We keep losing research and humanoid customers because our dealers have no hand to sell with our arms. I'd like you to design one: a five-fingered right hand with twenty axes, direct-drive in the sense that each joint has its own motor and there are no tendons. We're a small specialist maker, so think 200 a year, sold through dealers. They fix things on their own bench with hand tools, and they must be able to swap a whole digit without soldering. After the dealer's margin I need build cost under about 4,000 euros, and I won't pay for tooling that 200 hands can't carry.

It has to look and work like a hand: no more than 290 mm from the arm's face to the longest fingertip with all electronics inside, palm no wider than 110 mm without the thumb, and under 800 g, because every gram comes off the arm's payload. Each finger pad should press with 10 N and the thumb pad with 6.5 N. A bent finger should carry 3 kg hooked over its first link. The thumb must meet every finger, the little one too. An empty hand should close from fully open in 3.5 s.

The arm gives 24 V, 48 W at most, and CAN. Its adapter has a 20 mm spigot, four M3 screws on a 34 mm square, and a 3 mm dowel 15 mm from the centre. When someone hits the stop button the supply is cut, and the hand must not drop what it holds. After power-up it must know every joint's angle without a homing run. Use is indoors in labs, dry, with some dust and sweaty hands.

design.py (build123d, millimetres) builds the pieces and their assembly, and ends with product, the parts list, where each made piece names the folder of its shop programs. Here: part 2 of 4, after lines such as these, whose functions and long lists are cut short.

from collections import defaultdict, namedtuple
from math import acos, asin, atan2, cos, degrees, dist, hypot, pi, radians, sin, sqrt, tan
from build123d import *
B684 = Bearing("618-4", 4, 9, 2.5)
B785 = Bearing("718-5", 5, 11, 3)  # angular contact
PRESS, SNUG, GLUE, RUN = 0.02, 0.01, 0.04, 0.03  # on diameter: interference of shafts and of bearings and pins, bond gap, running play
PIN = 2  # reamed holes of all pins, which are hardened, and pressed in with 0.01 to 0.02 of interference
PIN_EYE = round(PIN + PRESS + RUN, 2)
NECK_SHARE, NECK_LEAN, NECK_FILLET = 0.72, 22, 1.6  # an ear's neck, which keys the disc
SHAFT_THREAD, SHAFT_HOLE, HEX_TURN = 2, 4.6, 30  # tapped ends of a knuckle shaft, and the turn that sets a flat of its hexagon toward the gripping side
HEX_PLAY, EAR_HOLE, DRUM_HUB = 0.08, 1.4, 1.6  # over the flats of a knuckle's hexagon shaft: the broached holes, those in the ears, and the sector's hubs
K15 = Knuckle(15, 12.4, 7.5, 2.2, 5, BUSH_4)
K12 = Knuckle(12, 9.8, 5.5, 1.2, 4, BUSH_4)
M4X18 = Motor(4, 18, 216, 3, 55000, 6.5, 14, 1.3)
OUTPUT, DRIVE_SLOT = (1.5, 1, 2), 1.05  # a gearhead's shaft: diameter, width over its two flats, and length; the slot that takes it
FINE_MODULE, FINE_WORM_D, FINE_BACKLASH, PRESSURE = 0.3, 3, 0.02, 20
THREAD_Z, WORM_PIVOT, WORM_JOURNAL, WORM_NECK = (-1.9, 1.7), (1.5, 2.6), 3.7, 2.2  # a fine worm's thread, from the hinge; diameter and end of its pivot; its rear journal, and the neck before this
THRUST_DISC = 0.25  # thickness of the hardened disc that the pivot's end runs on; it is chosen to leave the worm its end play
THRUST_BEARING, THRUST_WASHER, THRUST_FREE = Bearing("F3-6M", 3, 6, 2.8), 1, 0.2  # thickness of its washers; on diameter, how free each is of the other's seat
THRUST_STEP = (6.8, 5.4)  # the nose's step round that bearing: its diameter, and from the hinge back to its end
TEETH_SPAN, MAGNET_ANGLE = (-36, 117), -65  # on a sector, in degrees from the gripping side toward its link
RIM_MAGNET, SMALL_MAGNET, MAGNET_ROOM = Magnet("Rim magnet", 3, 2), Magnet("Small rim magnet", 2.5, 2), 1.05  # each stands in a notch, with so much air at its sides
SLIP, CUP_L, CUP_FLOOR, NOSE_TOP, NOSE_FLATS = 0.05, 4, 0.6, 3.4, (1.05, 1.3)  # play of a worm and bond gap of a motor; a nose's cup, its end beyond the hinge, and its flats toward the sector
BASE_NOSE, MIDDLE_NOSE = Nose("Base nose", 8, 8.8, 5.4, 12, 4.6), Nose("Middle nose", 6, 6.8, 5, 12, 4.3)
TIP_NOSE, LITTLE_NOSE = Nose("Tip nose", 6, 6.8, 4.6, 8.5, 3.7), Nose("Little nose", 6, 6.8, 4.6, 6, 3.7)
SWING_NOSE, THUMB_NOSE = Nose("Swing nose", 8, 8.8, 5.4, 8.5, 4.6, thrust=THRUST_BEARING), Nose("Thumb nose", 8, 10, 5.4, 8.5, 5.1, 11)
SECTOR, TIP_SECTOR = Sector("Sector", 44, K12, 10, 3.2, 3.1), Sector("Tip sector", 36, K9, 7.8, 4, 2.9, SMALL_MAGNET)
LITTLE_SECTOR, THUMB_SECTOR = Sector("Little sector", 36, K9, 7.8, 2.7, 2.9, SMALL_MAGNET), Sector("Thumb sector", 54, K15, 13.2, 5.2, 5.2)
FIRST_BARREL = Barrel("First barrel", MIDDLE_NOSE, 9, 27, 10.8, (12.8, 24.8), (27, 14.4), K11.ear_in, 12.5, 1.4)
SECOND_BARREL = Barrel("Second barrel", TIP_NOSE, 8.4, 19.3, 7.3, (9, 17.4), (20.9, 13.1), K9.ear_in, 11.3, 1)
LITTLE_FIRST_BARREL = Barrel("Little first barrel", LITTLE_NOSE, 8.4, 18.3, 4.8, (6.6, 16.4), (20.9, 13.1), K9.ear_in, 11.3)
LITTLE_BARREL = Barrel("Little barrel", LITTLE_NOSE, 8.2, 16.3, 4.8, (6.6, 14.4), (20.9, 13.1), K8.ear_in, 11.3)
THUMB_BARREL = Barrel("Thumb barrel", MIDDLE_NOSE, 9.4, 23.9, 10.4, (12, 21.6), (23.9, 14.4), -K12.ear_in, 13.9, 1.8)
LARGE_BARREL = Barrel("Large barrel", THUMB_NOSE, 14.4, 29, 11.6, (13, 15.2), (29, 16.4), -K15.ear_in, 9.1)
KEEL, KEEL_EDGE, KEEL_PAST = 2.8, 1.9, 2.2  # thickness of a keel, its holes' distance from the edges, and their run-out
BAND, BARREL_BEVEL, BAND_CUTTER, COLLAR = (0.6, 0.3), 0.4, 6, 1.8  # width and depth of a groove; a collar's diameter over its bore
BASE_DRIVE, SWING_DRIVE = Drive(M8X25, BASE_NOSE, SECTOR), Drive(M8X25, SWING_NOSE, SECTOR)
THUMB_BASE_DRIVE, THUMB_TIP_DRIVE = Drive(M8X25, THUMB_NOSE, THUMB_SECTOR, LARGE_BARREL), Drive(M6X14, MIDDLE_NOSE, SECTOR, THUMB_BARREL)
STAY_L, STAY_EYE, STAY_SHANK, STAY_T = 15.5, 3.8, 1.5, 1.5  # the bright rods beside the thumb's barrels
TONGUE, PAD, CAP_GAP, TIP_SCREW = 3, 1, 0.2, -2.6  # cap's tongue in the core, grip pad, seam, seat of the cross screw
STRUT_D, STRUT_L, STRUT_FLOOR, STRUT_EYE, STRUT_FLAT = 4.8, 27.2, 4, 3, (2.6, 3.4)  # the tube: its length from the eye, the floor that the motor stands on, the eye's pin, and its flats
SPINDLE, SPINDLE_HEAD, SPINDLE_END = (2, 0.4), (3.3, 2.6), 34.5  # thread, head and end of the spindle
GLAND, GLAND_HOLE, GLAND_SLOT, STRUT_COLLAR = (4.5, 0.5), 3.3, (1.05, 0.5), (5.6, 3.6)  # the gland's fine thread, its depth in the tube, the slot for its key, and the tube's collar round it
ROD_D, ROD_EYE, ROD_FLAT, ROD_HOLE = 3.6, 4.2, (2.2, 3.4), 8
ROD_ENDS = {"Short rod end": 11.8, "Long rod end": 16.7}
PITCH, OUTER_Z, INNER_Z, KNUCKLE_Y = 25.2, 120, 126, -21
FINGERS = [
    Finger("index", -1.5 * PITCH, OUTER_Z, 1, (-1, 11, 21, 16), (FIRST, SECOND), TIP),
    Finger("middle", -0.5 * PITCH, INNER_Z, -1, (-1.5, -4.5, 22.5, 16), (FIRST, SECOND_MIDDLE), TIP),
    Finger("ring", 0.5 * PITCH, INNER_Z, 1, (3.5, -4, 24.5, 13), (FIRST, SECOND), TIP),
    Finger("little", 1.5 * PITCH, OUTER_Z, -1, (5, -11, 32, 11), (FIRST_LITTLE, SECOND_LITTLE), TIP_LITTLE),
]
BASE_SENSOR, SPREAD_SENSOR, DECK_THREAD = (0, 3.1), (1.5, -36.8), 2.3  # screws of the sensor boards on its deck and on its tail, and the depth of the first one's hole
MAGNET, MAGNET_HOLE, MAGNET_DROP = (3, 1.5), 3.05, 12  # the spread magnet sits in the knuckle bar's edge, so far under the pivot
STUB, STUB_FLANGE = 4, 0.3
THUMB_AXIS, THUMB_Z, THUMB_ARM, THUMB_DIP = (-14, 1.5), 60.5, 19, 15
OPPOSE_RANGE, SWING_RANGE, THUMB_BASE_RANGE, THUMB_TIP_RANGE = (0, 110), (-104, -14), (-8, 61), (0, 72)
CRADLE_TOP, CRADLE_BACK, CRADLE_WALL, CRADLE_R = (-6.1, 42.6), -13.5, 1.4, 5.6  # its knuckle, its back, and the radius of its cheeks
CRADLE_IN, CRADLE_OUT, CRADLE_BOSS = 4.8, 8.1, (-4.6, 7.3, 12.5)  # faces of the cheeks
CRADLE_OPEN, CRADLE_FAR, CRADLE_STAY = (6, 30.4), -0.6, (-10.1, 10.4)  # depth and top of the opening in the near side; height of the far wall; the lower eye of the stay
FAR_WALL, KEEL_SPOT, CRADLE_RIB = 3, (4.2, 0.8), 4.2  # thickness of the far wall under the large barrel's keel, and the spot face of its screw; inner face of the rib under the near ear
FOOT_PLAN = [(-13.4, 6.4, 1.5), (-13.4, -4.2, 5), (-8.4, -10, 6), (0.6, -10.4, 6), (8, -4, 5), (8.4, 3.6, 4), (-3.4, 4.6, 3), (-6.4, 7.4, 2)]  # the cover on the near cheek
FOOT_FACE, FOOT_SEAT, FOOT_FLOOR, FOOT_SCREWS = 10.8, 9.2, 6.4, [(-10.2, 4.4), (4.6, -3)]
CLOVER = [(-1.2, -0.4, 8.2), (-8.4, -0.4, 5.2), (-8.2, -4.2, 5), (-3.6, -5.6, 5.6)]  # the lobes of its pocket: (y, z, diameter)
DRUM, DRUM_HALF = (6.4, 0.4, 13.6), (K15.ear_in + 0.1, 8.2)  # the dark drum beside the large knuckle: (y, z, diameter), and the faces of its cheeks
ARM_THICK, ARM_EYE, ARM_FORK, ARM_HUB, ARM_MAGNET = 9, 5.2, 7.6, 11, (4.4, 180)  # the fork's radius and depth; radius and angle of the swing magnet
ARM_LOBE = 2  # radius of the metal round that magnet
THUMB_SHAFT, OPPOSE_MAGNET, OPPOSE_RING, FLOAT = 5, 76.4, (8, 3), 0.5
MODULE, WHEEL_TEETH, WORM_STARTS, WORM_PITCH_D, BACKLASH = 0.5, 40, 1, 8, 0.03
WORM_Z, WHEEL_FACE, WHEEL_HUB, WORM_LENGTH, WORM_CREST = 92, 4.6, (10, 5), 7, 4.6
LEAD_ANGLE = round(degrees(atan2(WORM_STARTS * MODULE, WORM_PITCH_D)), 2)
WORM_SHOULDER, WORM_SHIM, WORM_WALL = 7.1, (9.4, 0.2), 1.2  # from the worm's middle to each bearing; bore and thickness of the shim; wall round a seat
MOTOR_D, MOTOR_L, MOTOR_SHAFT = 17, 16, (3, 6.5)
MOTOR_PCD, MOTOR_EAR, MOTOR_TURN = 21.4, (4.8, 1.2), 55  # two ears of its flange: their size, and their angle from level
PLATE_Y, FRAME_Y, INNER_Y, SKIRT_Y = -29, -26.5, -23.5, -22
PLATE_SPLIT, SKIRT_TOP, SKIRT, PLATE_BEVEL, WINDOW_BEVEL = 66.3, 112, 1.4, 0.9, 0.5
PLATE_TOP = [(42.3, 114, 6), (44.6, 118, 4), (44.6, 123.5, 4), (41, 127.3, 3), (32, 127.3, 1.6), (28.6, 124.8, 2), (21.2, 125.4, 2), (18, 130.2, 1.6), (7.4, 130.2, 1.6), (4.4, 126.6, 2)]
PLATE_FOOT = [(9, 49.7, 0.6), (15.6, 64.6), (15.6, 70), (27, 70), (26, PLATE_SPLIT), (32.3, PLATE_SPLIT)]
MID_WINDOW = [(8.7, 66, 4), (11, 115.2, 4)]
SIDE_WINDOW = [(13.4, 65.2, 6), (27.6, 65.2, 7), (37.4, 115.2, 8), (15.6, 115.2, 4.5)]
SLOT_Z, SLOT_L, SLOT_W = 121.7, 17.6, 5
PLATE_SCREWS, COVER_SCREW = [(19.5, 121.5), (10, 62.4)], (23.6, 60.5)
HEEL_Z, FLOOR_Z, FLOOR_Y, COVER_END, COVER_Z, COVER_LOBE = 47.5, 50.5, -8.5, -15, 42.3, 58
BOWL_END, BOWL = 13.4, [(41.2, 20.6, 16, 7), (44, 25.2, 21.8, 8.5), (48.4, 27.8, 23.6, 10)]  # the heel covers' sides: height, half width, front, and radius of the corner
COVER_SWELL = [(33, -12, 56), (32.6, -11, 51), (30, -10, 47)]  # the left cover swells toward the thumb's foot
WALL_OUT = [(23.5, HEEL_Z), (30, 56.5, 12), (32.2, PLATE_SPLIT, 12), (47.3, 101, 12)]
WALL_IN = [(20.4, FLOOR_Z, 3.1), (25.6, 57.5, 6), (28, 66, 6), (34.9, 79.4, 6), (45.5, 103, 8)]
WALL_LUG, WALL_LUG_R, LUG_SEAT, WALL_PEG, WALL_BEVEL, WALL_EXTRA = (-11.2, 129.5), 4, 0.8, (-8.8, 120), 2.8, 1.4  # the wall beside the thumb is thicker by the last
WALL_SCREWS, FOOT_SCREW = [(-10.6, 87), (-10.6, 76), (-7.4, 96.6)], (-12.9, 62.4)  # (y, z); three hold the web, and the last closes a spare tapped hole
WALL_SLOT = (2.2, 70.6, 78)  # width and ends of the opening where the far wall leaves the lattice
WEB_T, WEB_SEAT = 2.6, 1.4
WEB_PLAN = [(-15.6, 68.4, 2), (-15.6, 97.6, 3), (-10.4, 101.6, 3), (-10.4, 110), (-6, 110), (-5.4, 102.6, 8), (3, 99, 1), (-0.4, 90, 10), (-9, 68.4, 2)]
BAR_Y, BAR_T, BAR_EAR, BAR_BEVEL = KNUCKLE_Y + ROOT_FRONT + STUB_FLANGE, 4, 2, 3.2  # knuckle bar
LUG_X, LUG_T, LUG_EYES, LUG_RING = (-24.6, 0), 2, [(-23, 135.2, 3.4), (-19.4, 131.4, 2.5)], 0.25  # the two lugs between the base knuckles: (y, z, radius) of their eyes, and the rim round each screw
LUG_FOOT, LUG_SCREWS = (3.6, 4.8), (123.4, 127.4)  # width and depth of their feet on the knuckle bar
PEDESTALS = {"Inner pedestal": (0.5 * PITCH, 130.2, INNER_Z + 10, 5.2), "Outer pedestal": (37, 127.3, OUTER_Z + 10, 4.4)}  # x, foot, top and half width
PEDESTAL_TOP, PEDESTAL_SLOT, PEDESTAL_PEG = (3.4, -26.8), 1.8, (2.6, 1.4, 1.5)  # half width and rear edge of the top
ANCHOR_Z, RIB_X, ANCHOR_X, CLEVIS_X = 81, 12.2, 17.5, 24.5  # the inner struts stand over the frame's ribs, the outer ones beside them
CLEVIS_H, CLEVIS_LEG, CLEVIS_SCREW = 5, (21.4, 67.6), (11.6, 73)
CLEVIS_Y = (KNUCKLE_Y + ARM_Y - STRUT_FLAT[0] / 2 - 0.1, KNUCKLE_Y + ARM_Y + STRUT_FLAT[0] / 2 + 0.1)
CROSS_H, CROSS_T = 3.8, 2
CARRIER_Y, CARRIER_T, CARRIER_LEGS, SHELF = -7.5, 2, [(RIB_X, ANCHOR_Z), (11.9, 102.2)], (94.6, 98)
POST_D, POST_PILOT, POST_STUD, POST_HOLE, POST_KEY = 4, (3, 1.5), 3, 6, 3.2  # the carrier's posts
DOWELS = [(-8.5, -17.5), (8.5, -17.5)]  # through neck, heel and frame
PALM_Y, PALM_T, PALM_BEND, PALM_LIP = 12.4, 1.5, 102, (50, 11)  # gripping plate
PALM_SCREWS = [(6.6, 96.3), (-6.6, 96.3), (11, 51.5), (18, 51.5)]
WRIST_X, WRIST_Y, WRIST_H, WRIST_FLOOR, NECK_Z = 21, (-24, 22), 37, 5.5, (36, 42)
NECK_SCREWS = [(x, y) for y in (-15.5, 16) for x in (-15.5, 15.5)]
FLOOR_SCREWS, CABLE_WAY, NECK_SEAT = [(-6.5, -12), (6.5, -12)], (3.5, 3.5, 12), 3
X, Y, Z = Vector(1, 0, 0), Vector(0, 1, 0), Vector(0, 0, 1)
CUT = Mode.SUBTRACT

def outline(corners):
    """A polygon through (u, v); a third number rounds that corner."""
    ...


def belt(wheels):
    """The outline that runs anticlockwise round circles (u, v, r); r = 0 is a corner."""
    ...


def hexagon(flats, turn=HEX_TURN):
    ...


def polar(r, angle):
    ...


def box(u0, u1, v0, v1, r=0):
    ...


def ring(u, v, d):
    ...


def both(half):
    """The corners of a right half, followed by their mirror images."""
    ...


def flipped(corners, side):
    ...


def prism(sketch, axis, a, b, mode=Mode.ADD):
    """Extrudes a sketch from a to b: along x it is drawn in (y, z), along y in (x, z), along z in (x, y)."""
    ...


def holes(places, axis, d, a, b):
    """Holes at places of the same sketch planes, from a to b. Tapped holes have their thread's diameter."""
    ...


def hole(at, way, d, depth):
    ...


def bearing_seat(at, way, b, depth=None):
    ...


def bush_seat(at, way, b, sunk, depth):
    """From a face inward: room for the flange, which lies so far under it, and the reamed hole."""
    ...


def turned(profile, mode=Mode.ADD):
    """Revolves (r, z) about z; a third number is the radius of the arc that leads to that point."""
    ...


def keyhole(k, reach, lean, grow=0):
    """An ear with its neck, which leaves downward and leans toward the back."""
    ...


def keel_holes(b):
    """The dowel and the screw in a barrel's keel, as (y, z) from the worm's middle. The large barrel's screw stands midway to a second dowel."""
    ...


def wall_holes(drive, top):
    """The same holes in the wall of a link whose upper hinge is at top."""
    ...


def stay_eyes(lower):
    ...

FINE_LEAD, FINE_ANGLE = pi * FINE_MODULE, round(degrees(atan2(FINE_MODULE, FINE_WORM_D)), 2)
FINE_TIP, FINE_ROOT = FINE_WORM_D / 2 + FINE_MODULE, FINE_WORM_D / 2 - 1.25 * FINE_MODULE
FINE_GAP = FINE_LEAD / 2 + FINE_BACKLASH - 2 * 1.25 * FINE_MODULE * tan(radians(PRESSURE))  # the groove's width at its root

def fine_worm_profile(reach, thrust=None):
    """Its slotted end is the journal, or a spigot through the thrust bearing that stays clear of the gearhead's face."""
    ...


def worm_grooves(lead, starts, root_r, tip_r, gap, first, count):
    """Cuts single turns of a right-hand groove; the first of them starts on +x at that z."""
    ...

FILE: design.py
def drive_slot(z):
    prism(box(-DRIVE_SLOT / 2, DRIVE_SLOT / 2, -5, 5), "z", z - 1, z + OUTPUT[2] + 0.1, CUT)


def fine_worm(reach, thrust=None):
    """One start, right-handed, hardened. A grip presses the end of its pivot on the thrust disc in the nose, or its shoulder on the thrust bearing, so the gearhead's shaft only turns it"""
    with BuildPart() as part:
        turned(fine_worm_profile(reach, thrust))
        worm_grooves(FINE_LEAD, 1, FINE_ROOT, FINE_TIP, FINE_GAP, -3 * FINE_LEAD, 6)
        drive_slot(-reach)
    return part.part


def make_short_worm(): return fine_worm(6)
def make_medium_worm(): return fine_worm(8.5)
def make_long_worm(): return fine_worm(12)
def make_swing_worm(): return fine_worm(SWING_NOSE.reach, SWING_NOSE.thrust)


def nose_profile(n):
    """The outside from the rear to the end, and the inside back again."""
    cup, tube, bore, room, pivot = n.cup / 2, n.tube / 2, (n.bore + SLIP) / 2, (WORM_JOURNAL + SLIP) / 2, (WORM_PIVOT[0] + SLIP) / 2
    floor, ceiling, end = CUP_FLOOR - n.reach, THREAD_Z[1] + 0.1, WORM_PIVOT[1] + THRUST_DISC
    rear = [(n.flange / 2, n.rear), (n.flange / 2, n.shoulder), (cup, n.shoulder), (cup, floor - 0.4), (cup - 0.4, floor)] if n.flange else [(cup, n.rear), (cup, floor)]
    neck, foot = [(tube, floor)], [(room, -n.reach)]
    if n.thrust:
        r, front, seat, top = THRUST_STEP[0] / 2, -THRUST_STEP[1], (n.thrust.outer + SLIP) / 2, n.thrust.width + THRUST_FREE - n.reach
        neck, foot = [(r, floor), (r, front), (tube, front + r - tube)], [(room, top), (seat, top), (seat, -n.reach)]
    return [(bore, n.rear), *rear, *neck, (tube, NOSE_TOP - 1), (tube - 1, NOSE_TOP), (0, NOSE_TOP), (0, end), (pivot, end), (pivot, ceiling), (room, ceiling), *foot, (bore, -n.reach)]


def nose(n):
    """Bears the worm at both ends, and is bonded over the gearhead. A flat opens it toward the sector."""
    with BuildPart() as part:
        turned(nose_profile(n))
        prism(box(-10, -NOSE_FLATS[0], -n.window, THREAD_Z[1] + 0.1), "x", -5, 5, CUT)
        prism(box(-10, -NOSE_FLATS[1], 0, NOSE_TOP), "x", -5, 5, CUT)
    return part.part


def make_base_nose(): return nose(BASE_NOSE)
def make_middle_nose(): return nose(MIDDLE_NOSE)
def make_tip_nose(): return nose(TIP_NOSE)
def make_little_nose(): return nose(LITTLE_NOSE)
def make_swing_nose(): return nose(SWING_NOSE)
def make_thumb_nose(): return nose(THUMB_NOSE)


def gear_outline(module, teeth, backlash, addendum):
    """Involute teeth; the middle of one lies on +x."""
    pitch = module * teeth / 2
    base = pitch * cos(radians(PRESSURE))
    involute = lambda r: tan(acos(min(1, base / r))) - acos(min(1, base / r))
    flank = [(r, degrees((pi * module / 2 - backlash) / (2 * pitch) + involute(pitch) - involute(r))) for r in (pitch - 1.25 * module, pitch, pitch + addendum * module)]
    with BuildSketch(mode=Mode.PRIVATE) as wheel:
        with BuildLine():
            for n in range(teeth):
                up, down, after = ([polar(r, 360 * m / teeth + way * a) for r, a in flank] for m, way in ((n, -1), (n, 1), (n + 1, -1)))
                ThreePointArc(*up), Line(up[-1], down[-1]), ThreePointArc(*down), Line(down[0], after[0])
        make_face()
    return wheel.sketch


def helical(sketch, pitch, wide, angle):
    twist = degrees(wide * tan(radians(angle)) / pitch)
    add(Solid.extrude_linear_with_rotation((Pos(0, 0, -wide / 2) * Rot(0, 0, -twist / 2) * sketch).face(), (0, 0, 0), (0, 0, wide), twist))


def sector_profile(s):
    """The turned blank, from its bore outward."""
    k = s.knuckle
    half = [(s.tip, s.wide / 2), ((k.shaft + DRUM_HUB) / 2, s.wide / 2), ((k.shaft + DRUM_HUB) / 2, k.web_in - SLIP), (k.shaft / 2, k.web_in - SLIP)]
    return [(r, -z) for r, z in reversed(half)] + half


def sector_plan(s):
    """The drum, and a fan whose ends lie in two gaps between the teeth. The notch keeps the steel from short-circuiting the magnet"""
    step, half = 360 / s.teeth, s.magnet.d / 2 + MAGNET_ROOM
    first, last = ((round(a / step - 0.5) + 0.5) * step for a in TEETH_SPAN)
    notch = box(s.notch, 2 * s.tip, -half, half, MAGNET_ROOM).rotate(Axis.Z, MAGNET_ANGLE)
    return ring(0, 0, s.drum) + outline([(0, 0), *[polar(2 * s.tip, first + (last - first) * k / 3) for k in range(4)]]) - notch


def sector(s):
    """A part of a worm wheel toward the gripping side, and a drum toward the back; hardened. The magnet in its rim is what the angle sensor reads."""
    k = s.knuckle
    with BuildPart() as part:
        helical(gear_outline(FINE_MODULE, s.teeth, FINE_BACKLASH, 1), s.pitch, s.wide, FINE_ANGLE)
        prism(sector_plan(s), "z", -10, 10, Mode.INTERSECT)
        prism(ring(0, 0, k.shaft + DRUM_HUB), "z", SLIP - k.web_in, k.web_in - SLIP)
        prism(hexagon(k.shaft + HEX_PLAY), "z", -10, 10, CUT)
    return part.part


def make_sector(): return sector(SECTOR)
def make_tip_sector(): return sector(TIP_SECTOR)
def make_little_sector(): return sector(LITTLE_SECTOR)
def make_thumb_sector(): return sector(THUMB_SECTOR)


def band_span(b, z):
    """The angles from which and to which a groove runs; beside the keel it runs out."""
    if z + BAND[0] < b.keel[1]:
        return 0, 360
    reach = b.d / 2 - BAND[1] + BAND_CUTTER / 2
    clear = degrees(acos((abs(b.wall) - KEEL - BAND_CUTTER / 2 - 0.2) / reach))
    return (25, 360 - clear) if b.wall > 0 else (clear - 180, 155)


def barrel_end(b):
    return (b.nose.throat + COLLAR if b.collar else b.d) / 2


def barrel(b):
    """The banded sleeve round a gearmotor. Its shoulder takes the worm's thrust from the nose; its keel is dowelled and screwed to the link's far wall."""
    r, (wide, deep), inner = b.d / 2, BAND, b.wall - KEEL * (1 if b.wall > 0 else -1)
    (dowel_at, screw_at, *second), end, top, past = keel_holes(b), barrel_end(b), b.collar - b.front, inner - KEEL_PAST * (1 if b.wall > 0 else -1)
    with BuildPart() as part:
        turned([(0, -b.rear), (r, -b.rear), *[(r, -b.front), (end, -b.front)] * bool(b.collar), (end, top - BARREL_BEVEL), (end - BARREL_BEVEL, top), (0, top)])
        for z in b.grooves:
            first, last = band_span(b, z)
            band = ring(0, 0, b.d + 2) - ring(0, 0, b.d - 2 * deep)
            if last - first < 360:
                band = (band & outline([(0, 0), *[polar(3 * b.d, first + (last - first) * k / 5) for k in range(6)]])) + [ring(*polar(r - deep + BAND_CUTTER / 2, a), BAND_CUTTER) for a in (first, last)]
            prism(band, "z", -z - wide, -z, CUT)
        # the keel
        prism(box(inner, b.wall, -b.deep, 0), "z", -b.rear, -b.keel[1])
        prism(box(inner, b.wall, -b.deep, 2 * KEEL_EDGE - b.deep), "z", -b.keel[0], -b.keel[1])
        holes([(0, 0)], "z", b.nose.seat, -b.rear, b.nose.shoulder)
        holes([(0, 0)], "z", b.nose.throat, -b.rear, 0)
        holes([dowel_at, *second], "x", PIN, past, b.wall)
        holes([screw_at], "x", 2, past, b.wall)
    return part.part


def make_first_barrel(): return barrel(FIRST_BARREL)
def make_second_barrel(): return barrel(SECOND_BARREL)
def make_little_first_barrel(): return barrel(LITTLE_FIRST_BARREL)
def make_little_barrel(): return barrel(LITTLE_BARREL)
def make_thumb_barrel(): return barrel(THUMB_BARREL)
def make_large_barrel(): return barrel(LARGE_BARREL)


FOOT_RING_PROFILE = [(4.2, -4.4), (6.4, -4.4), (6.7, -4.1), (6.7, -3), (6.1, -3), (6.1, -2.3), (6.9, -2.3), (7.1, -2.1), (7.1, 0), (THUMB_NOSE.flange / 2, 0), (THUMB_NOSE.flange / 2, 1.7), (THUMB_NOSE.flange / 2 - 0.3, 2), (4.2, 2)]


def make_foot_ring():
    """The two bright rings at the foot of the large barrel; it steadies the motor's rear."""
    with BuildPart() as part:
        turned(FOOT_RING_PROFILE)
    return part.part


# ======================================================================== spread struts; their z runs from the lower eye upward

MOTOR_FACE = STRUT_FLOOR + M4X18.length
HEAD_TOP = MOTOR_FACE + SLIP + SPINDLE_HEAD[1]
STRUT_BORE, COLLAR_FOOT, GLAND_FOOT = M4X18.d + SLIP, STRUT_L - STRUT_COLLAR[1], HEAD_TOP + SLIP
STRUT_PROFILE = [(0, -STRUT_D / 2), (STRUT_D / 2, 0, STRUT_D / 2), (STRUT_D / 2, COLLAR_FOOT - 0.4), (STRUT_COLLAR[0] / 2, COLLAR_FOOT), (STRUT_COLLAR[0] / 2, STRUT_L),
                 (STRUT_BORE / 2, STRUT_L), (STRUT_BORE / 2, STRUT_FLOOR), (0, STRUT_FLOOR)]
STRUT_WINDOW = (STRUT_FLOOR + 1.2, 1.4)  # for the motor's leads
GLAND_PROFILE = [((SPINDLE[0] + SLIP) / 2, GLAND_FOOT), (GLAND[0] / 2 - 0.3, GLAND_FOOT), (GLAND[0] / 2, GLAND_FOOT + 0.3), (GLAND[0] / 2, STRUT_L), ((SPINDLE[0] + SLIP) / 2, STRUT_L)]
SPINDLE_PROFILE = [(0, MOTOR_FACE + SLIP), (SPINDLE_HEAD[0] / 2, MOTOR_FACE + SLIP), (SPINDLE_HEAD[0] / 2, HEAD_TOP), (SPINDLE[0] / 2, HEAD_TOP), (SPINDLE[0] / 2, SPINDLE_END - 0.25), (SPINDLE[0] / 2 - 0.25, SPINDLE_END), (0, SPINDLE_END)]


def eye_flats(flat):
    for side in (1, -1):
        prism(box(side * flat[0] / 2, side * 10, -10, 10), "z", -10, flat[1], CUT)


def make_strut_tube():
    with BuildPart() as part:
        turned(STRUT_PROFILE)
        eye_flats(STRUT_FLAT)
        holes([(0, 0)], "z", GLAND[0], STRUT_L - GLAND_HOLE, STRUT_L)
        holes([(0, 0)], "x", STRUT_EYE + RUN, -5, 5)
        holes([(0, STRUT_WINDOW[0])], "x", STRUT_WINDOW[1], 0, 5)
    return part.part


def make_strut_gland():
    """Is screwed into the tube until the spindle just runs free, and set with thread locker; the spindle's head pulls against it"""
    with BuildPart() as part:
        turned(GLAND_PROFILE)
        prism(box(-GLAND_SLOT[0] / 2, GLAND_SLOT[0] / 2, -5, 5), "z", STRUT_L - GLAND_SLOT[1], STRUT_L, CUT)
    return part.part


def make_strut_spindle():
    with BuildPart() as part:
        turned(SPINDLE_PROFILE)
        drive_slot(MOTOR_FACE)
    return part.part


def rod_profile(length):
    """From the ball of the eye to the tapped end."""
    r, ball = ROD_D / 2, ROD_EYE / 2
    return [(0, -ball), (ball, 0, ball), (r, sqrt(ball ** 2 - r ** 2), ball), (r, length - 0.3), (r - 0.3, length), (0, length)]


def rod_end(length):
    with BuildPart() as part:
        turned(rod_profile(length))
        eye_flats(ROD_FLAT)
        holes([(0, 0)], "x", PIN_EYE, -5, 5)
        holes([(0, 0)], "z", SPINDLE[0], length - ROD_HOLE, length)
    return part.part


def make_short_rod_end(): return rod_end(ROD_ENDS["Short rod end"])
def make_long_rod_end(): return rod_end(ROD_ENDS["Long rod end"])


# ======================================================================== thumb root

SHAFT_WAY = Vector(sin(radians(THUMB_DIP)), 0, cos(radians(THUMB_DIP)))  # the upright shaft as the arm sees it
SWING_TURN = 180 - SWING_RANGE[1]  # of the swing sector on the arm
SWING_SENSOR, THUMB_SENSOR, CRADLE_LEADS = (-3.8, 9.4), (-4.7, 30.6), (-9.6, 15.5)  # screws of two sensor boards, and the leads' hole, all in the far side
CRADLE_HEEL, CRADLE_SILL = [(CRADLE_BACK, 1, 7), (-11.4, -4.9, 3), (-2, -6.2)], -8.4  # the curve of its foot, and the floor inside it
CRADLE_BACK_HOLES = [(-1, 9.8), (-1, 28)]
CRADLE_POCKET = (-7.4, -1.2, 5)  # the bottom of the cover's pocket goes through the near cheek
CRADLE_STEP = (THRUST_STEP[0] + 0.4, SWING_NOSE.window)  # room for the swing nose's step: diameter and floor
FOOT_SWEEP = 14.4  # radius that the foot swings in


def swing_frame(opposed):
    return Pos(*THUMB_AXIS, 0) * Rot(0, 0, -opposed) * Pos(-THUMB_ARM, 0, THUMB_Z) * Rot(-THUMB_DIP, 0, 0) * Rot(0, 0, -90)


def cheek():
    """The side view of the cradle's foot."""
    low = CRADLE_BOSS[1]
    return outline([(CRADLE_BACK, low + 0.2), *CRADLE_HEEL, (0, 0), (CRADLE_FAR, low + 0.2)]) + belt([(0, 0, CRADLE_R), (CRADLE_FAR, low + 0.2, 0), (CRADLE_HEEL[-1][0], CRADLE_HEEL[-1][1], 0)]) + ring(*FOOT_SCREWS[1], 3.6)


def make_thumb_cradle():
    """The thumb's first link: an open frame with two ears, and a rounded foot whose cheeks hold the swing bushes."""
    k, far, (boss, low, high), (side, lintel) = K15, CRADLE_FAR, CRADLE_BOSS, CRADLE_OPEN
    back, floor, (ty, tz), nose, worm = CRADLE_BACK, CRADLE_BACK + CRADLE_WALL, CRADLE_TOP, SWING_DRIVE.nose, (0, -SWING_DRIVE.sector.apart)
    (dowel_at, screw_at, second_at), ((y, _), (_, upper)), r = wall_holes(THUMB_BASE_DRIVE, CRADLE_TOP), stay_eyes(CRADLE_STAY), STAY_EYE / 2
    outside, land, shoulder = -k.ear_in - FAR_WALL, SWING_SENSOR[1] + 2.5, 35.6
    with BuildPart() as part:
        ear = keyhole(k, 10.6, NECK_LEAN).moved(Pos(ty, tz)) & box(back + 1, 20, 0, 60)
        wall = ear + outline([(back, low), (far, low), (far, 29.4, 4), (ty + 0.4, 34), (back + 1.6, shoulder), (back, 33.4)])
        prism(wall, "x", -k.half, k.half)
        prism(cheek(), "x", -CRADLE_OUT, CRADLE_OUT)
        # the far wall has a land for the swing sensor, and is thick from there up to the disc
        prism(box(SWING_SENSOR[0] - 3.2, far, low, land), "x", -CRADLE_OUT, -k.half)
        prism((wall & box(floor, far, land, shoulder)) - ring(ty, tz, k.d + 0.6), "x", outside, -k.half)
        prism(outline([(back, 3.6), (-5, -6.2), (back, -6.2)]), "x", -CRADLE_OUT, -CRADLE_IN - 1, CUT)
        # the inside, which leaves the swing drive's boss, a flange along the near edge, and a rib from the stay's upper eye to the near ear
        prism(box(boss, 10, low, high + 2), "x", -k.ear_in, k.half, CUT)
        prism(outline([(-k.ear_in, high, 1.55), (0, high), (0, 60), (-k.ear_in, 60)]), "y", floor, 10, CUT)
        prism(box(0, 10, high, upper - r) + box(0, CRADLE_RIB, high, 60), "y", y, 10, CUT)
        prism(box(0, k.ear_in, high, 60), "y", y + r, 10, CUT)
        prism(box(-k.ear_in, k.ear_in, 35, 60, 2.05), "y", back, 10, CUT)
        prism(box(-CRADLE_IN, CRADLE_IN, -20, low, 1.55), "y", CRADLE_SILL, 10, CUT)
        # the near side is open
        prism(outline([(back, low + 0.2), (10, low + 0.2), (10, lintel + 3), (ty, lintel + 3), (y, lintel), (back, lintel)]), "x", side, CRADLE_OUT, CUT)
        holes([CRADLE_POCKET[:2]], "x", CRADLE_POCKET[2], CRADLE_IN - 2, CRADLE_OUT)
        # seats of the swing drive and the bushes
        holes([worm], "z", nose.seat, -nose.shoulder, 60)
        holes([worm], "z", *CRADLE_STEP, 60)
        holes([worm], "z", nose.throat, -NOSE_TOP - 0.1, 60)
        for way in (1, -1):
            bush_seat(X * way * CRADLE_OUT, X * -way, K12.bush, CRADLE_OUT - K12.flange, CRADLE_OUT)
        holes([SWING_SENSOR, THUMB_SENSOR], "x", 1.6, outside, -k.ear_in)
        holes([CRADLE_LEADS], "x", 3, outside, -k.ear_in)
        holes([dowel_at], "x", PIN, outside, -k.ear_in)
        holes([second_at], "x", PIN_EYE, outside, -k.ear_in)
        holes([screw_at], "x", 2.1, outside, -k.ear_in)
        holes([screw_at], "x", KEEL_SPOT[0], outside, outside + KEEL_SPOT[1])
        holes(stay_eyes(CRADLE_STAY), "x", 1.6, 3, side)
        holes(FOOT_SCREWS, "x", 1.6, CRADLE_IN - 0.9, CRADLE_OUT)
        holes([CRADLE_TOP], "x", k.shaft + EAR_HOLE, -12, 12)
        holes(CRADLE_BACK_HOLES, "y", 2, back, floor)
    return part.part


def make_foot_cover():
    """Lies on the near cheek: a dome under the large barrel, and a skirt with a deep pocket, which runs down to the heel."""
    plan, (y, z) = outline(FOOT_PLAN), (CRADLE_TOP[0] + THUMB_SECTOR.apart, CRADLE_TOP[1] - LARGE_BARREL.rear + FOOT_RING_PROFILE[0][1] - CAP_GAP)
    with BuildPart() as part:
        prism(plan, "x", CRADLE_IN + 0.6, FOOT_FACE)
        fillet(part.faces().sort_by(Axis.X)[-1].edges(), 0.95)
        with BuildPart():
            add(Pos(0, y, 0) * revolved([(4.2, -1), (FOOT_FACE - 0.6, -1), (FOOT_FACE - 0.6, 2), (6.9, z, 20), (4.2, z)]))
            prism(outline([(CRADLE_IN + 0.6, -2), (20, -2), (20, 20), (-2.4, 20), (-2.4, SECTOR.tip + 0.4), (CRADLE_IN + 0.6, SECTOR.tip + 0.4)]), "y", CRADLE_BOSS[0] + 1.1, 20, Mode.INTERSECT)
        prism(offset(cheek(), CAP_GAP, mode=Mode.PRIVATE) + box(-20, CRADLE_FAR + CAP_GAP, -2, CRADLE_BOSS[1] + 0.4), "x", -10, CRADLE_OUT, CUT)
        for u, v, d in CLOVER:
            holes([(u, v)], "x", d, FOOT_FLOOR, 20)
        holes(FOOT_SCREWS, "x", 1.8, 0, 20)
        holes(FOOT_SCREWS, "x", 3.2, FOOT_SEAT, 20)
    return part.part


def make_worm_drum():
    """Guards the worm at the thumb's large knuckle: two crescents beside the knuckle's discs, and a bridge that is bonded on the nose."""
    (inner, outer), nose, worm = DRUM_HALF, THUMB_NOSE, (0, THUMB_SECTOR.apart)
    with BuildPart() as part:
        prism(ring(*DRUM), "x", -outer, outer)
        fillet(part.edges().filter_by(GeomType.CIRCLE), 0.8)
        prism(ring(*worm, nose.tube + 2.2), "z", CUP_FLOOR - nose.reach + CAP_GAP, -2.4)
        prism(box(-10, 20, -2.4, 20), "x", -inner, inner, CUT)
        holes([(0, 0)], "x", K15.d + 0.6, -outer, outer)
        holes([(0, 0)], "x", 2 * THUMB_SECTOR.tip + 0.8, -K15.web_in, K15.web_in)
        holes([worm], "z", nose.tube + CAP_GAP / 2, -20, 20)
    return part.part

def make_thumb_arm():
    """Pinned to the upright shaft; its fork holds the swing shaft and the sector that the cradle's worm walks round"""
    half, inner, outer = ARM_THICK / 2, THUMB_ARM - ARM_HUB / 2, THUMB_ARM + ARM_HUB / 2 - 1
    with BuildPart() as part:
        prism(belt([(0, 0, ARM_EYE), (inner, -5, 0), (inner, 4.4, 0)]) + belt([(0, 0, ARM_EYE), (*polar(*ARM_MAGNET), ARM_LOBE)]), "x", -half, half)
        prism(outline([(inner, -5), (outer, -5, 1.5), (outer, 4.4, 1.5), (inner, 4.4)]), "x", -half - 1, half + 1)
        prism(box(-K12.web_in, K12.web_in, -12, ARM_FORK, 2.05), "z", -15, 10, CUT)
        prism(hexagon(K12.shaft + HEX_PLAY, HEX_TURN + SWING_TURN), "x", -10, 10, CUT)
        holes([polar(*ARM_MAGNET)], "x", RIM_MAGNET.d + SLIP, -half, -K12.web_in)
        middle = Vector(0, THUMB_ARM, 0)
        hole(middle - SHAFT_WAY * 10, SHAFT_WAY, THUMB_SHAFT, 20)
        hole(middle - SHAFT_WAY.cross(Y) * 10, SHAFT_WAY.cross(Y), PIN, 20)
    return part.part


SHAFT_TOP, G6 = SHELF[1] - B684.width, 0.01  # the lower journal is 4 g6
WHEEL_PIN = WORM_Z - WHEEL_FACE / 2 - WHEEL_HUB[1] / 2
THUMB_SHAFT_PROFILE = [(0, HEEL_Z - 2.4), (1.8, HEEL_Z - 2.4), (2 - G6 / 2, HEEL_Z - 2.2), (2 - G6 / 2, HEEL_Z + FLOAT), (2.35, HEEL_Z + FLOAT), ((THUMB_SHAFT - 0.02) / 2, HEEL_Z + FLOAT + 0.4),
                       ((THUMB_SHAFT - 0.02) / 2, SHAFT_TOP), (2, SHAFT_TOP), (2, SHELF[1] - 0.3), (1.8, SHELF[1] - 0.1), (0, SHELF[1] - 0.1)]


def make_thumb_shaft():
    """The axis of opposition. The upper bearing alone locates it; its foot slides in the lower one, with its shoulder clear of the ring"""
    with BuildPart() as part:
        turned(THUMB_SHAFT_PROFILE)
        holes([(0, 0)], "z", SHAFT_THREAD, SHELF[1] - 0.1 - SHAFT_HOLE, SHELF[1])
        holes([(0, THUMB_Z), (0, WHEEL_PIN)], "y", PIN, -5, 5)
    return part.part


def worm_wheel():
    """A stock bronze wheel, bored and cross-drilled."""
    pitch, low = MODULE * WHEEL_TEETH / 2, -WHEEL_FACE / 2
    with BuildPart() as part:
        helical(gear_outline(MODULE, WHEEL_TEETH, BACKLASH, 1.5), pitch, WHEEL_FACE, LEAD_ANGLE)
        add(Solid.make_torus(pitch + WORM_PITCH_D / 2, WORM_PITCH_D / 2 - MODULE), mode=CUT)
        for face in (low, -low):
            turned([(pitch - 0.1, face), (pitch + 1, face), (pitch + 1, face * (1 + 1.1 / low))], CUT)
        turned([(0, low - WHEEL_HUB[1]), (WHEEL_HUB[0] / 2 - 0.3, low - WHEEL_HUB[1]), (WHEEL_HUB[0] / 2, low - WHEEL_HUB[1] + 0.3), (WHEEL_HUB[0] / 2, low), (0, low)])
        holes([(0, 0)], "z", THUMB_SHAFT, -10, 10)
        holes([(0, WHEEL_PIN - WORM_Z)], "y", PIN, -6, 6)
    return part.part


WORM_TIP, WORM_ROOT, WORM_HUB = WORM_PITCH_D / 2 + MODULE, WORM_PITCH_D / 2 - 1.25 * MODULE, 3.2
WORM_END, WORM_SCREW = WORM_SHOULDER + B785.width - 0.1, -5.2
WORM_HALF = [(WORM_TIP, WORM_CREST / 2), (WORM_HUB, WORM_LENGTH / 2), (WORM_HUB, WORM_SHOULDER), (B785.bore / 2, WORM_SHOULDER), (B785.bore / 2, WORM_END - 0.2), (B785.bore / 2 - 0.2, WORM_END), (0, WORM_END)]
WORM_PROFILE = [(r, -z) for r, z in reversed(WORM_HALF)] + WORM_HALF
MOTOR_Y = THUMB_AXIS[1] - WORM_SHOULDER - B785.width - WORM_SHIM[1]  # the motor's face
WORM_BORE = MOTOR_SHAFT[1] + 0.3
WORM_GAP = pi * MODULE / 2 + BACKLASH - 2 * 1.25 * MODULE * tan(radians(PRESSURE))  # the groove's width at its root


def make_worm():
    """One start, right-handed, with hardened flanks; a crest lies in the middle of the side toward the wheel, which is -x. An angular contact bearing at each end takes its thrust one way, so the motor's shaft only turns it"""
    with BuildPart() as part:
        turned(WORM_PROFILE)
        worm_grooves(WORM_STARTS * pi * MODULE, WORM_STARTS, WORM_ROOT, WORM_TIP, WORM_GAP, -3 * pi * MODULE, 6)
        holes([(0, 0)], "z", MOTOR_SHAFT[0], -WORM_END, WORM_BORE - WORM_END)
        holes([(0, WORM_SCREW)], "y", 2, -5, 0)
    return part.part


# ======================================================================== palm; these pieces are drawn where they stand

PIVOTS = [(f.x, f.z) for f in FINGERS]


def mirrored(places):
    return [(side * x, z) for x, z in places for side in (-1, 1)]


def windows():
    return [outline(both(MID_WINDOW)), outline(SIDE_WINDOW), outline(flipped(SIDE_WINDOW, -1)),
            box(-SLOT_L / 2, SLOT_L / 2, SLOT_Z - SLOT_W / 2, SLOT_Z + SLOT_W / 2, SLOT_W / 2 - 0.01)]


def plate_edge(z, inset=0):
    """A point on the slanted side of the back plate."""
    (x0, z0), (x1, z1) = PLATE_FOOT[-1], PLATE_TOP[0][:2]
    return x0 + (x1 - x0) * (z - z0) / (z1 - z0) - inset, z


def plate_outline():
    return outline(both([plate_edge(40)] + PLATE_TOP))


def make_back_plate():
    with BuildPart() as part:
        prism(plate_outline(), "y", PLATE_Y, FRAME_Y)
        chamfer(part.faces().sort_by(Axis.Y)[0].edges(), PLATE_BEVEL)
        for window in windows():
            before = part.edges().filter_by_position(Axis.Y, PLATE_Y, PLATE_Y)
            prism(window, "y", PLATE_Y, FRAME_Y, CUT)
            chamfer(part.edges().filter_by_position(Axis.Y, PLATE_Y, PLATE_Y) - before, WINDOW_BEVEL)
        # the heel covers take its lower corners
        prism(outline(both(PLATE_FOOT + [(60, PLATE_SPLIT), (60, 140)])), "y", PLATE_Y, FRAME_Y, Mode.INTERSECT)
        for side in (1, -1):
            prism(outline(flipped([plate_edge(PLATE_SPLIT), plate_edge(SKIRT_TOP), plate_edge(SKIRT_TOP, SKIRT), plate_edge(PLATE_SPLIT, SKIRT)], side)), "y", FRAME_Y, SKIRT_Y)
        holes(PIVOTS, "y", 2.2, PLATE_Y, FRAME_Y)
        holes(PIVOTS, "y", 4.2, PLATE_Y, PLATE_Y + 1.7)
        holes(mirrored(PLATE_SCREWS), "y", 1.8, PLATE_Y, FRAME_Y)
        holes(mirrored(PLATE_SCREWS), "y", 3.3, PLATE_Y, PLATE_Y + 1.5)
    return part.part


FRAME_FOOT = [(15.5, HEEL_Z), (26.4, 58, 4), plate_edge(PLATE_SPLIT, SKIRT + 0.9)]
FRAME_SHOULDER = [(19.3, HEEL_Z), (27.6, 57, 6), plate_edge(PLATE_SPLIT + 0.2, SKIRT + 0.2)]
WALL_X = (WALL_IN[-1][0], WALL_OUT[-1][0])
FOOT_NORMAL, WALL_NORMAL = (Vector(a[1] - b[1], 0, a[0] - b[0]).normalized() for a, b in zip(WALL_OUT[1:], WALL_OUT[2:]))


def on_wall(y, z):
    """A point on the slanted outside of the wall beside the thumb, or of its steeper foot."""
    x0, z0, _ = WALL_OUT[2]
    normal = WALL_NORMAL if z > z0 else FOOT_NORMAL
    return Vector(-x0 - (z - z0) * normal.Z / normal.X, y, z)


def wall_outside(side, top):
    """Its line in (x, z), up to that height."""
    x, z, r = WALL_OUT[-1]
    extra = WALL_EXTRA * (side < 0)
    return WALL_OUT[:-1] + [(x + extra, z + extra * WALL_NORMAL.X / WALL_NORMAL.Z, r), (x + extra, top)]


def lug_seat(side):
    return WALL_X[1] - LUG_SEAT + WALL_EXTRA * (side < 0)


def make_palm_frame():
    """A lattice behind the back plate, with a floor and two side walls."""
    top, ly = WALL_LUG[1] + WALL_LUG_R, WALL_LUG[0]
    lug = [(ly + WALL_LUG_R, top, WALL_LUG_R - 0.01), (ly - WALL_LUG_R, top, WALL_LUG_R - 0.01), (ly - WALL_LUG_R, 125, 5), (INNER_Y, 120.5), (FRAME_Y, 120.5), (FRAME_Y, SKIRT_TOP + 0.6), (SKIRT_Y + 0.3, SKIRT_TOP + 0.6)]
    foot = [(SKIRT_Y + 0.3, PLATE_SPLIT + 0.2), (INNER_Y, PLATE_SPLIT + 0.2), (INNER_Y, HEEL_Z), (FLOOR_Y, HEEL_Z)]
    sides = {-1: [(-6, 124, 12), (-6, 102.6, 8), (1.2, 99.4, 1), (-1, 90, 6), (-11, 69, 10), (-11, 53.6, 3.1), (FLOOR_Y, 50.6, 1)], 1: [(-6.4, 116, 5), (-16.5, 108, 8), (-16.5, 72, 8), (FLOOR_Y, 60, 8)]}
    with BuildPart() as part:
        teeth = [(WALL_X[0], SKIRT_TOP + 0.6), (WALL_X[0], 120.5), (44.4, 123.4, 3), *PLATE_TOP[3:]]
        lattice = outline(both(FRAME_FOOT + [plate_edge(PLATE_SPLIT + 0.7, SKIRT + 0.2), plate_edge(SKIRT_TOP + 0.6, SKIRT + 0.2)] + teeth))
        prism(lattice, "y", FRAME_Y, INNER_Y)
        for window in windows():
            prism(window, "y", FRAME_Y, INNER_Y, CUT)
        prism(box(-WALL_IN[0][0], WALL_IN[0][0], HEEL_Z, FLOOR_Z), "y", INNER_Y, FLOOR_Y)
        for side, front in sides.items():
            section = wall_outside(side, top) + [(WALL_X[0], top)] + WALL_IN[::-1] + [(15, FLOOR_Z), (15, HEEL_Z)]
            with BuildPart(mode=Mode.PRIVATE) as wall:
                prism(outline(flipped(section, side)), "y", FRAME_Y, 5)
                prism(outline(front[::-1] + lug + foot), "x", -60, 60, Mode.INTERSECT)
                prism(box(-30, SKIRT_Y + 0.3 + (side < 0), PLATE_SPLIT + 0.2, 100), "x", -60, 60, CUT)
                prism(lattice & outline(flipped(section, side)), "y", INNER_Y, SKIRT_Y + 1.5)
                if side < 0:
                    prism(box(-16.6, -10.6, 101.4, 119, 2.99), "x", -60, 0, CUT)
                    prism(outline([(INNER_Y, 100), (INNER_Y, PLATE_SPLIT + 0.2, 2.1), (-16, PLATE_SPLIT + 0.2, 3), (-15.8, 97, 10), (-18.9, 104, 10), (-18.9, 117.6, 2.2), (-23.4, 117.6, 2.2), (-23.4, 100)]), "x", -60, 0, CUT)
                    for spot in WALL_SCREWS:
                        hole(on_wall(*spot), -WALL_NORMAL, 2, 4)
                    hole(on_wall(*FOOT_SCREW), -FOOT_NORMAL, 1.6, 5)
            add(wall.part)
            # rebate for a heel cover
            prism(outline(flipped(FRAME_SHOULDER + [(40, PLATE_SPLIT + 0.2), (40, HEEL_Z)], side)), "y", INNER_Y, COVER_END + 0.2, CUT)
            prism(outline(flipped(FRAME_SHOULDER + [(40, PLATE_SPLIT + 0.2), (40, HEEL_Z)], side)) & box(-50, 50, 40, COVER_LOBE + 0.2), "y", INNER_Y, 0, CUT)
        prism(outline([(WALL_X[1] - WALL_BEVEL, FRAME_Y), (WALL_X[1], FRAME_Y), (WALL_X[1], FRAME_Y + WALL_BEVEL)]), "z", 100, 140, CUT)
        prism(box(INNER_Y, INNER_Y + WALL_SLOT[0], *WALL_SLOT[1:], 1.05), "x", WALL_IN[2][0], WALL_X[0], CUT)
        holes([WALL_LUG], "x", 2.2, -60, 60)
        holes([WALL_PEG], "x", 2, -60, 60)
        for side in (1, -1):
            holes([WALL_LUG], "x", 4.6, side * lug_seat(side), side * 60)
        holes(PIVOTS, "y", STUB, FRAME_Y, INNER_Y)
        holes(mirrored(PLATE_SCREWS), "y", 1.6, FRAME_Y, INNER_Y)
        holes(mirrored([COVER_SCREW, CLEVIS_SCREW, *CARRIER_LEGS]), "y", 2, FRAME_Y, INNER_Y)
        holes(NECK_SCREWS[:2] + FLOOR_SCREWS, "z", 3.4, HEEL_Z, FLOOR_Z)
        holes(DOWELS, "z", PIN_EYE, HEEL_Z, FLOOR_Z)
        for x, foot, *_ in PEDESTALS.values():
            holes(mirrored(pegs(x)), "z", PEDESTAL_PEG[1] + 0.1, foot - PEDESTAL_PEG[2] - 0.2, foot)
    return part.part


def pegs(x):
    return [(x + side * PEDESTAL_PEG[0], (FRAME_Y + INNER_Y) / 2) for side in (1, -1)]


def pedestal(name):
    """Caps a tooth of the frame and the back plate, and slopes up to the steel tab over it."""
    (_, foot, top, half), (crown, edge), (_, d, long) = PEDESTALS[name], PEDESTAL_TOP, PEDESTAL_PEG
    rear, slot = PLATE_Y + PLATE_BEVEL / 2, PEDESTAL_SLOT / 2
    with BuildPart() as part:
        loft([Plane.XY.offset(foot) * box(-half, half, rear, INNER_Y, 0.3), Plane.XY.offset(top) * box(-crown, crown, edge, INNER_Y, 0.3)])
        prism(box(-slot, slot, foot + 0.8, top - 0.6, 0.4), "y", PLATE_Y, edge + 0.4, CUT)
        for spot in pegs(0):
            prism(ring(*spot, d), "z", foot - long, foot)
    return part.part


def make_inner_pedestal(): return pedestal("Inner pedestal")
def make_outer_pedestal(): return pedestal("Outer pedestal")


def make_thumb_web():
    """Thickens the side wall into a ridge, and flows from its front edge out to the thumb's large knuckle."""
    (x0, z0, _), out = WALL_OUT[2], WEB_T / -WALL_NORMAL.X
    inside = wall_outside(-1, WEB_PLAN[3][1])[3:]
    (x1, z1, _), (_, top) = inside
    with BuildPart() as part:
        prism(outline(flipped([(x0, z0), *inside, (x1 + 0.6, top), (x1 + 1.4, z1 - 3.3, 8), (x0 + out, z0)], -1)), "y", -20, 10)
        prism(outline(WEB_PLAN), "x", -60, 0, Mode.INTERSECT)
        for spot in WALL_SCREWS:
            hole(on_wall(*spot) - WALL_NORMAL, WALL_NORMAL, 2.2, 6)
            hole(on_wall(*spot) + WALL_NORMAL * WEB_SEAT, WALL_NORMAL, 4.4, 6)
    return part.part


def heel_cover(side):
    """A faceted corner that wraps the frame, and runs on round the heel as one side of a bowl."""
    top, gap, lobe = PLATE_SPLIT - 0.2, 0.3, FLOOR_Y + 0.4
    corners = [(8, PLATE_Y, top), (31.2, PLATE_Y, top), (32.2, -28, top), (32.2, lobe, top), (28.4, PLATE_Y, 58), (29.8, -24.6, 56.5), (30.6, lobe, 56.5), (8, PLATE_Y, 50), (16, PLATE_Y, 50),
               (24, -21.4, 47), (27.6, lobe, 48.4), (8, -26, COVER_Z), (15.5, -25, COVER_Z), (19.6, -19, COVER_Z - 1), (21, lobe, COVER_Z - 1), (8, lobe, COVER_Z), (8, lobe, top)]
    grown = lambda edge: outline([(0, HEEL_Z - gap)] + [(c[0] + gap, c[1] - gap * (k == 0), *c[2:]) for k, c in enumerate(edge)] + [(edge[-1][0] + gap, 70), (0, 70)])
    with BuildPart() as part:
        ConvexPolyhedron(corners + COVER_SWELL * (side < 0), align=Align.NONE)
        prism(outline([(COVER_END, 70), (COVER_END, COVER_LOBE), (lobe, COVER_LOBE, 4), (lobe, 50), (0, 50), (0, 70)]), "x", 0, 40, CUT)
        loft([Plane.XY.offset(z) * outline([(BOWL_END, -18), (half - 4, -18), (half, lobe - 1), (half, front, r), (BOWL_END, front)]) for z, half, front, r in BOWL])
        prism(grown(FRAME_FOOT), "y", FRAME_Y, lobe + 0.1, CUT)
        prism(grown(FRAME_SHOULDER), "y", INNER_Y - gap, lobe + 0.1, CUT)
        with BuildPart(mode=Mode.PRIVATE) as heel:
            prism(offset(outline(both(HEEL_PLAN)), gap, mode=Mode.PRIVATE), "z", 40, 50)
            prism(outline(both([(HEEL_X - HEEL_BEVEL + gap, 40), (HEEL_X - HEEL_BEVEL + gap, NECK_Z[1] - gap / 2), (HEEL_X + gap, NECK_Z[1] + HEEL_BEVEL - gap / 2), (HEEL_X + gap, 60)])), "y", -30, 30, Mode.INTERSECT)
        add(heel.part, mode=CUT)
        # the back plate's tongue, the arch over the neck, and the foot of a window
        (x0, z0, _), (x1, z1) = PLATE_FOOT[:2]
        prism(outline([(0, 40), (16.4, 40), (13, 46), (x0 + gap, z0 - 0.5), (x0 + gap, z0), (x1 + gap, z1), (x1 + gap, 70), (0, 70)]), "y", -35, 0, CUT)
        prism(box(0, NECK_X + gap, -22, 22, 3), "z", 40, NECK_Z[1] + gap, CUT)
        prism(outline(SIDE_WINDOW), "y", -35, FRAME_Y, CUT)
        holes([COVER_SCREW], "y", 2.4, PLATE_Y, FRAME_Y)
        holes([COVER_SCREW], "y", 4.6, PLATE_Y, PLATE_Y + 1.5)
        if side < 0:
            mirror(about=Plane.YZ, mode=Mode.REPLACE)
            # a hollow that the thumb's foot nests and swings in
            add(swing_frame(OPPOSE_RANGE[0]) * Solid.make_cylinder(FOOT_SWEEP, 2 * (FOOT_FACE + gap), Plane.YZ.offset(-FOOT_FACE - gap)), mode=CUT)
            add(Pos(*THUMB_AXIS, THUMB_Z) * (Solid.make_torus(THUMB_ARM, FOOT_SWEEP) & Solid.make_box(80, 40, 40, Plane((-40, 0, -20)))), mode=CUT)
    return part.part


def make_right_heel_cover(): return heel_cover(1)
def make_left_heel_cover(): return heel_cover(-1)


BAR_END = WALL_X[0] - RUN


def spread_magnet(f):
    """The mouth of its hole, right over the sensor on the root's stem."""
    return f.x + f.arm * SPREAD_SENSOR[0], BAR_Y + BAR_T / 2, f.z - MAGNET_DROP


def make_knuckle_bar():
    """Holds the spread joints from the gripping side. At each wall a screw and a peg hold it; its ears lie behind the walls' round lugs."""
    front, (ly, lz), pz, end = BAR_Y + BAR_T, WALL_LUG, WALL_PEG[1], BAR_END
    inner, outer, shoulder = INNER_Z - MAGNET_DROP, OUTER_Z - MAGNET_DROP, OUTER_Z + 4.6
    with BuildPart() as part:
        prism(outline(both([(23, inner, 3), (29, outer, 3), (40, outer, 2), (end, OUTER_Z - 4.5, 2), (end, shoulder), (31, shoulder, 2), (26.5, INNER_Z + 4.6, 2)])), "y", BAR_Y, front)
        for side in (1, -1):
            # an ear, and a cheek from it to the peg, hollow toward the finger that swings past it
            with BuildPart(mode=Mode.PRIVATE) as ear:
                prism(belt([(ly, lz, 2.4), (ly, pz - 2.5, 0), (BAR_Y, pz - 2.5, 0), (BAR_Y, shoulder, 0)]), "x", side * (end - BAR_EAR), side * end)
                prism(outline(flipped([(end, pz - 2.5), (end, lz + 4), (end - BAR_EAR, lz + 4), (end - BAR_EAR, lz - 1.2), (end - 0.7, lz - 2.6, 1.6), (end - 1.3, pz + 3), (end - 1.3, pz - 2.5)], side)), "y", -20, 0, Mode.INTERSECT)
            add(ear.part)
            prism(outline(flipped([(end, front - BAR_BEVEL), (end + 1, front + 1), (end - BAR_BEVEL, front)], side)), "z", 100, 140, CUT)
            holes([WALL_LUG], "x", 2, side * (end - BAR_EAR), side * end)
            holes([WALL_PEG], "x", 2.05, side * (end - BAR_EAR), side * end)
        holes(PIVOTS, "y", STUB, BAR_Y, front)
        holes([(x, z) for x in LUG_X for z in LUG_SCREWS], "y", 1.8, BAR_Y, front)
        holes([(x, z) for x in LUG_X for z in LUG_SCREWS], "y", 3.3, front - 1.6, front)
        for f in FINGERS:
            hole(spread_magnet(f), Z, MAGNET_HOLE, MAGNET[1])
    return part.part


def make_pivot_lug():
    """Stands between two base knuckles. Its ringed screws are the stops that a finger meets if its spread overruns."""
    (wide, deep), (low, high), (big, small), half = LUG_FOOT, LUG_SCREWS, LUG_EYES, LUG_T / 2
    foot = box(BAR_Y - deep, BAR_Y, low - 2, high + 2)
    with BuildPart() as part:
        prism(belt([(big[0] + 1.4, big[1] + 2.6, 1.6), big, small, (BAR_Y - deep, low - 2, 0), (BAR_Y - deep, high + 2, 0)]), "x", -half, half)
        prism(foot, "x", -wide / 2, wide / 2)
        for (y, z, _), (d, _, head, *_) in zip(LUG_EYES, map(FLAT_SCREWS.get, LUG_KINDS)):
            holes([(y, z)], "x", d, -half, half)
            holes([(y, z)], "x", head + 0.6, -half, LUG_RING - half)
        holes([(0, z) for z in LUG_SCREWS], "y", 1.6, BAR_Y - deep, BAR_Y)
    return part.part


CLEVIS_BACK = INNER_Y - 2
CLEVIS_SEAT = CLEVIS_BACK + 1.8


def clevis(side):
    """A bracket on a rib of the frame, with a block of two eyes that stands in the window, and a leg. With the cross bar it forms the fork of two struts."""
    r, (sx, sz), z = CLEVIS_H / 2, CLEVIS_SCREW, ANCHOR_Z
    foot = [(RIB_X - r, z + r, 1.5), (sx - 2.2, sz - 2.2, 2), (sx + 2.2, sz - 2.2, 2), (RIB_X + 2, z - r, 1.5), (CLEVIS_X, z - r), (CLEVIS_X, z + r)]
    with BuildPart() as part:
        prism(outline(foot) + belt([(CLEVIS_X - 0.6, z, 1.4), (*CLEVIS_LEG, 0.8)]) + ring(*CLEVIS_LEG, 4), "y", INNER_Y, CLEVIS_Y[0])
        prism(box(ANCHOR_X - r - 0.2, CLEVIS_X + r, z - r, z + r, 1.8), "y", CLEVIS_BACK, CLEVIS_Y[0])
        holes([(RIB_X, z)], "y", STRUT_EYE + RUN, CLEVIS_BACK, 0)
        holes([(ANCHOR_X, z)], "y", STRUT_EYE, CLEVIS_BACK, 0)
        holes([CLEVIS_SCREW, CLEVIS_LEG], "y", 2.2, CLEVIS_BACK, 0)
        holes([(CLEVIS_X, z)], "y", 1.8, CLEVIS_BACK, 0)
        holes([(CLEVIS_X, z)], "y", 3.2, CLEVIS_BACK, CLEVIS_SEAT)
        if side < 0:
            mirror(about=Plane.YZ, mode=Mode.REPLACE)
    return part.part


def make_right_clevis(): return clevis(1)
def make_left_clevis(): return clevis(-1)


def make_cross_bar():
    """Ties the two brackets and closes their forks; its middle eye carries nothing."""
    (low, high), z, r = CLEVIS_Y, ANCHOR_Z, CLEVIS_H / 2
    ends, pins = mirrored([(CLEVIS_X, z)]), mirrored([(RIB_X, z), (ANCHOR_X, z)])
    with BuildPart() as part:
        half = [(RIB_X - r - 1.5, z - CROSS_H / 2), (RIB_X - r, z - r), (CLEVIS_X + r, z - r, r - 0.01), (CLEVIS_X + r, z + r, r - 0.01), (RIB_X - r, z + r), (RIB_X - r - 1.5, z + CROSS_H / 2)]
        prism(outline(both(half)), "y", high, high + CROSS_T)
        for x, _ in ends:
            prism(ring(x, z, CLEVIS_H - 0.6), "y", low, high)
        prism(ring(0, z - 0.3, CLEVIS_H), "y", low, high + CROSS_T)
        holes(pins, "y", STRUT_EYE + RUN, low, 0)
        holes(ends, "y", 1.6, low, 0)
        holes([(0, z - 0.3)], "y", 2.4, low, 0)
    return part.part


OPPOSE_SENSOR = (THUMB_AXIS[0], OPPOSE_MAGNET - 3.4)
SHELF_SCREW = (THUMB_AXIS[0] + 1.6, THUMB_AXIS[1] + 6.4)  # its head keeps the thumb shaft's upper bearing in
MOTOR_EARS = [(side * MOTOR_PCD / 2 * cos(radians(MOTOR_TURN)), side * MOTOR_PCD / 2 * sin(radians(MOTOR_TURN))) for side in (1, -1)]
MOTOR_SCREWS = [(u, WORM_Z - v) for u, v in MOTOR_EARS]
WORM_BOSS = B785.outer / 2 + WORM_WALL
WHEEL_CLEAR = sqrt((MODULE * (WHEEL_TEETH + 3) / 2 + 0.35) ** 2 - (THUMB_AXIS[0] + WORM_BOSS) ** 2)  # so far from the worm's middle the bosses clear the wheel
WHEEL_ROOM = WORM_Z - 2.6


def make_drive_carrier():
    """Holds the flat gearmotor, both bearings of the worm, whose seats are bored in line, and the top of the thumb shaft"""
    (ax, ay), front, ((_, low), (_, high)) = THUMB_AXIS, CARRIER_Y + CARRIER_T, CARRIER_LEGS
    cheek, edge, tongue = ay + WHEEL_CLEAR, low + 2.2, OPPOSE_SENSOR[1] - 2.6
    with BuildPart() as part:
        prism(outline([(ax - 11.4, edge, 2.5), (ax - 3.4, edge, 2.1), (ax - 3.4, tongue, 1.5), (3 - RIB_X, tongue, 1.5), (3 - RIB_X, edge, 2.1), (0, edge), (4, low - 0.4, 2.1), (8, low - 0.4, 2.1), (10, low - 2.6, 2.1),
                       (RIB_X + 3, low - 2.6, 2.5), (RIB_X + 3, high + 2.4, 2.5), (-RIB_X - 3, high + 2.4, 2.5), (ax - 11.4, SHELF[1], 3)]), "y", CARRIER_Y, front)
        prism(belt([(*MOTOR_SCREWS[0], MOTOR_EAR[0] / 2), (0, WORM_Z, WORM_BOSS)]) + belt([(*MOTOR_SCREWS[1], MOTOR_EAR[0] / 2), (0, WORM_Z, WORM_BOSS)]), "y", MOTOR_Y, CARRIER_Y)
        prism(outline([(ax - 6.5, front), (10.5, front), (10.5, PALM_Y), (-9, PALM_Y), (ax - 6.5, ay + 5, 5)]), "z", *SHELF)
        prism(outline(both([(WORM_BOSS, WORM_Z - WORM_BOSS, 6), (WORM_BOSS, SHELF[0], 1.55), (8.9, SHELF[0]), (8.9, SHELF[1]), (4, SHELF[1], 2.05), (3, WORM_Z + WORM_BOSS, 2)])), "y", cheek, PALM_Y)
        prism(box(-8.2, 8.2, ay - WHEEL_CLEAR, cheek, 2.1), "z", WHEEL_ROOM, high + 5, CUT)
        prism(box(ax - 9, -WORM_BOSS, WHEEL_ROOM, SHELF[0], 1.6), "y", MOTOR_Y, front, CUT)
        bearing_seat((0, MOTOR_Y, WORM_Z), Y, B785, ay + WORM_SHOULDER + B785.width - MOTOR_Y)
        holes([(0, WORM_Z)], "y", WORM_SHIM[0], cheek, PALM_Y)
        holes(MOTOR_SCREWS, "y", 2, MOTOR_Y, front)
        holes(mirrored(CARRIER_LEGS), "y", POST_PILOT[0], CARRIER_Y, front)
        holes([OPPOSE_SENSOR], "y", 1.6, CARRIER_Y, front)
        holes(PALM_SCREWS[:2], "y", 2, cheek - 2.1, PALM_Y)
        bearing_seat((*THUMB_AXIS, SHELF[1]), -Z, B684)
        holes([THUMB_AXIS], "z", B684.outer - 1.4, *SHELF)
        holes([SHELF_SCREW], "z", 2, *SHELF)
    return part.part


POST_L, POST_FLATS, POST_SHANK, RELIEF = CARRIER_Y - INNER_Y, 3, CLEVIS_Y[1] + CROSS_T + RUN - INNER_Y, 0.9
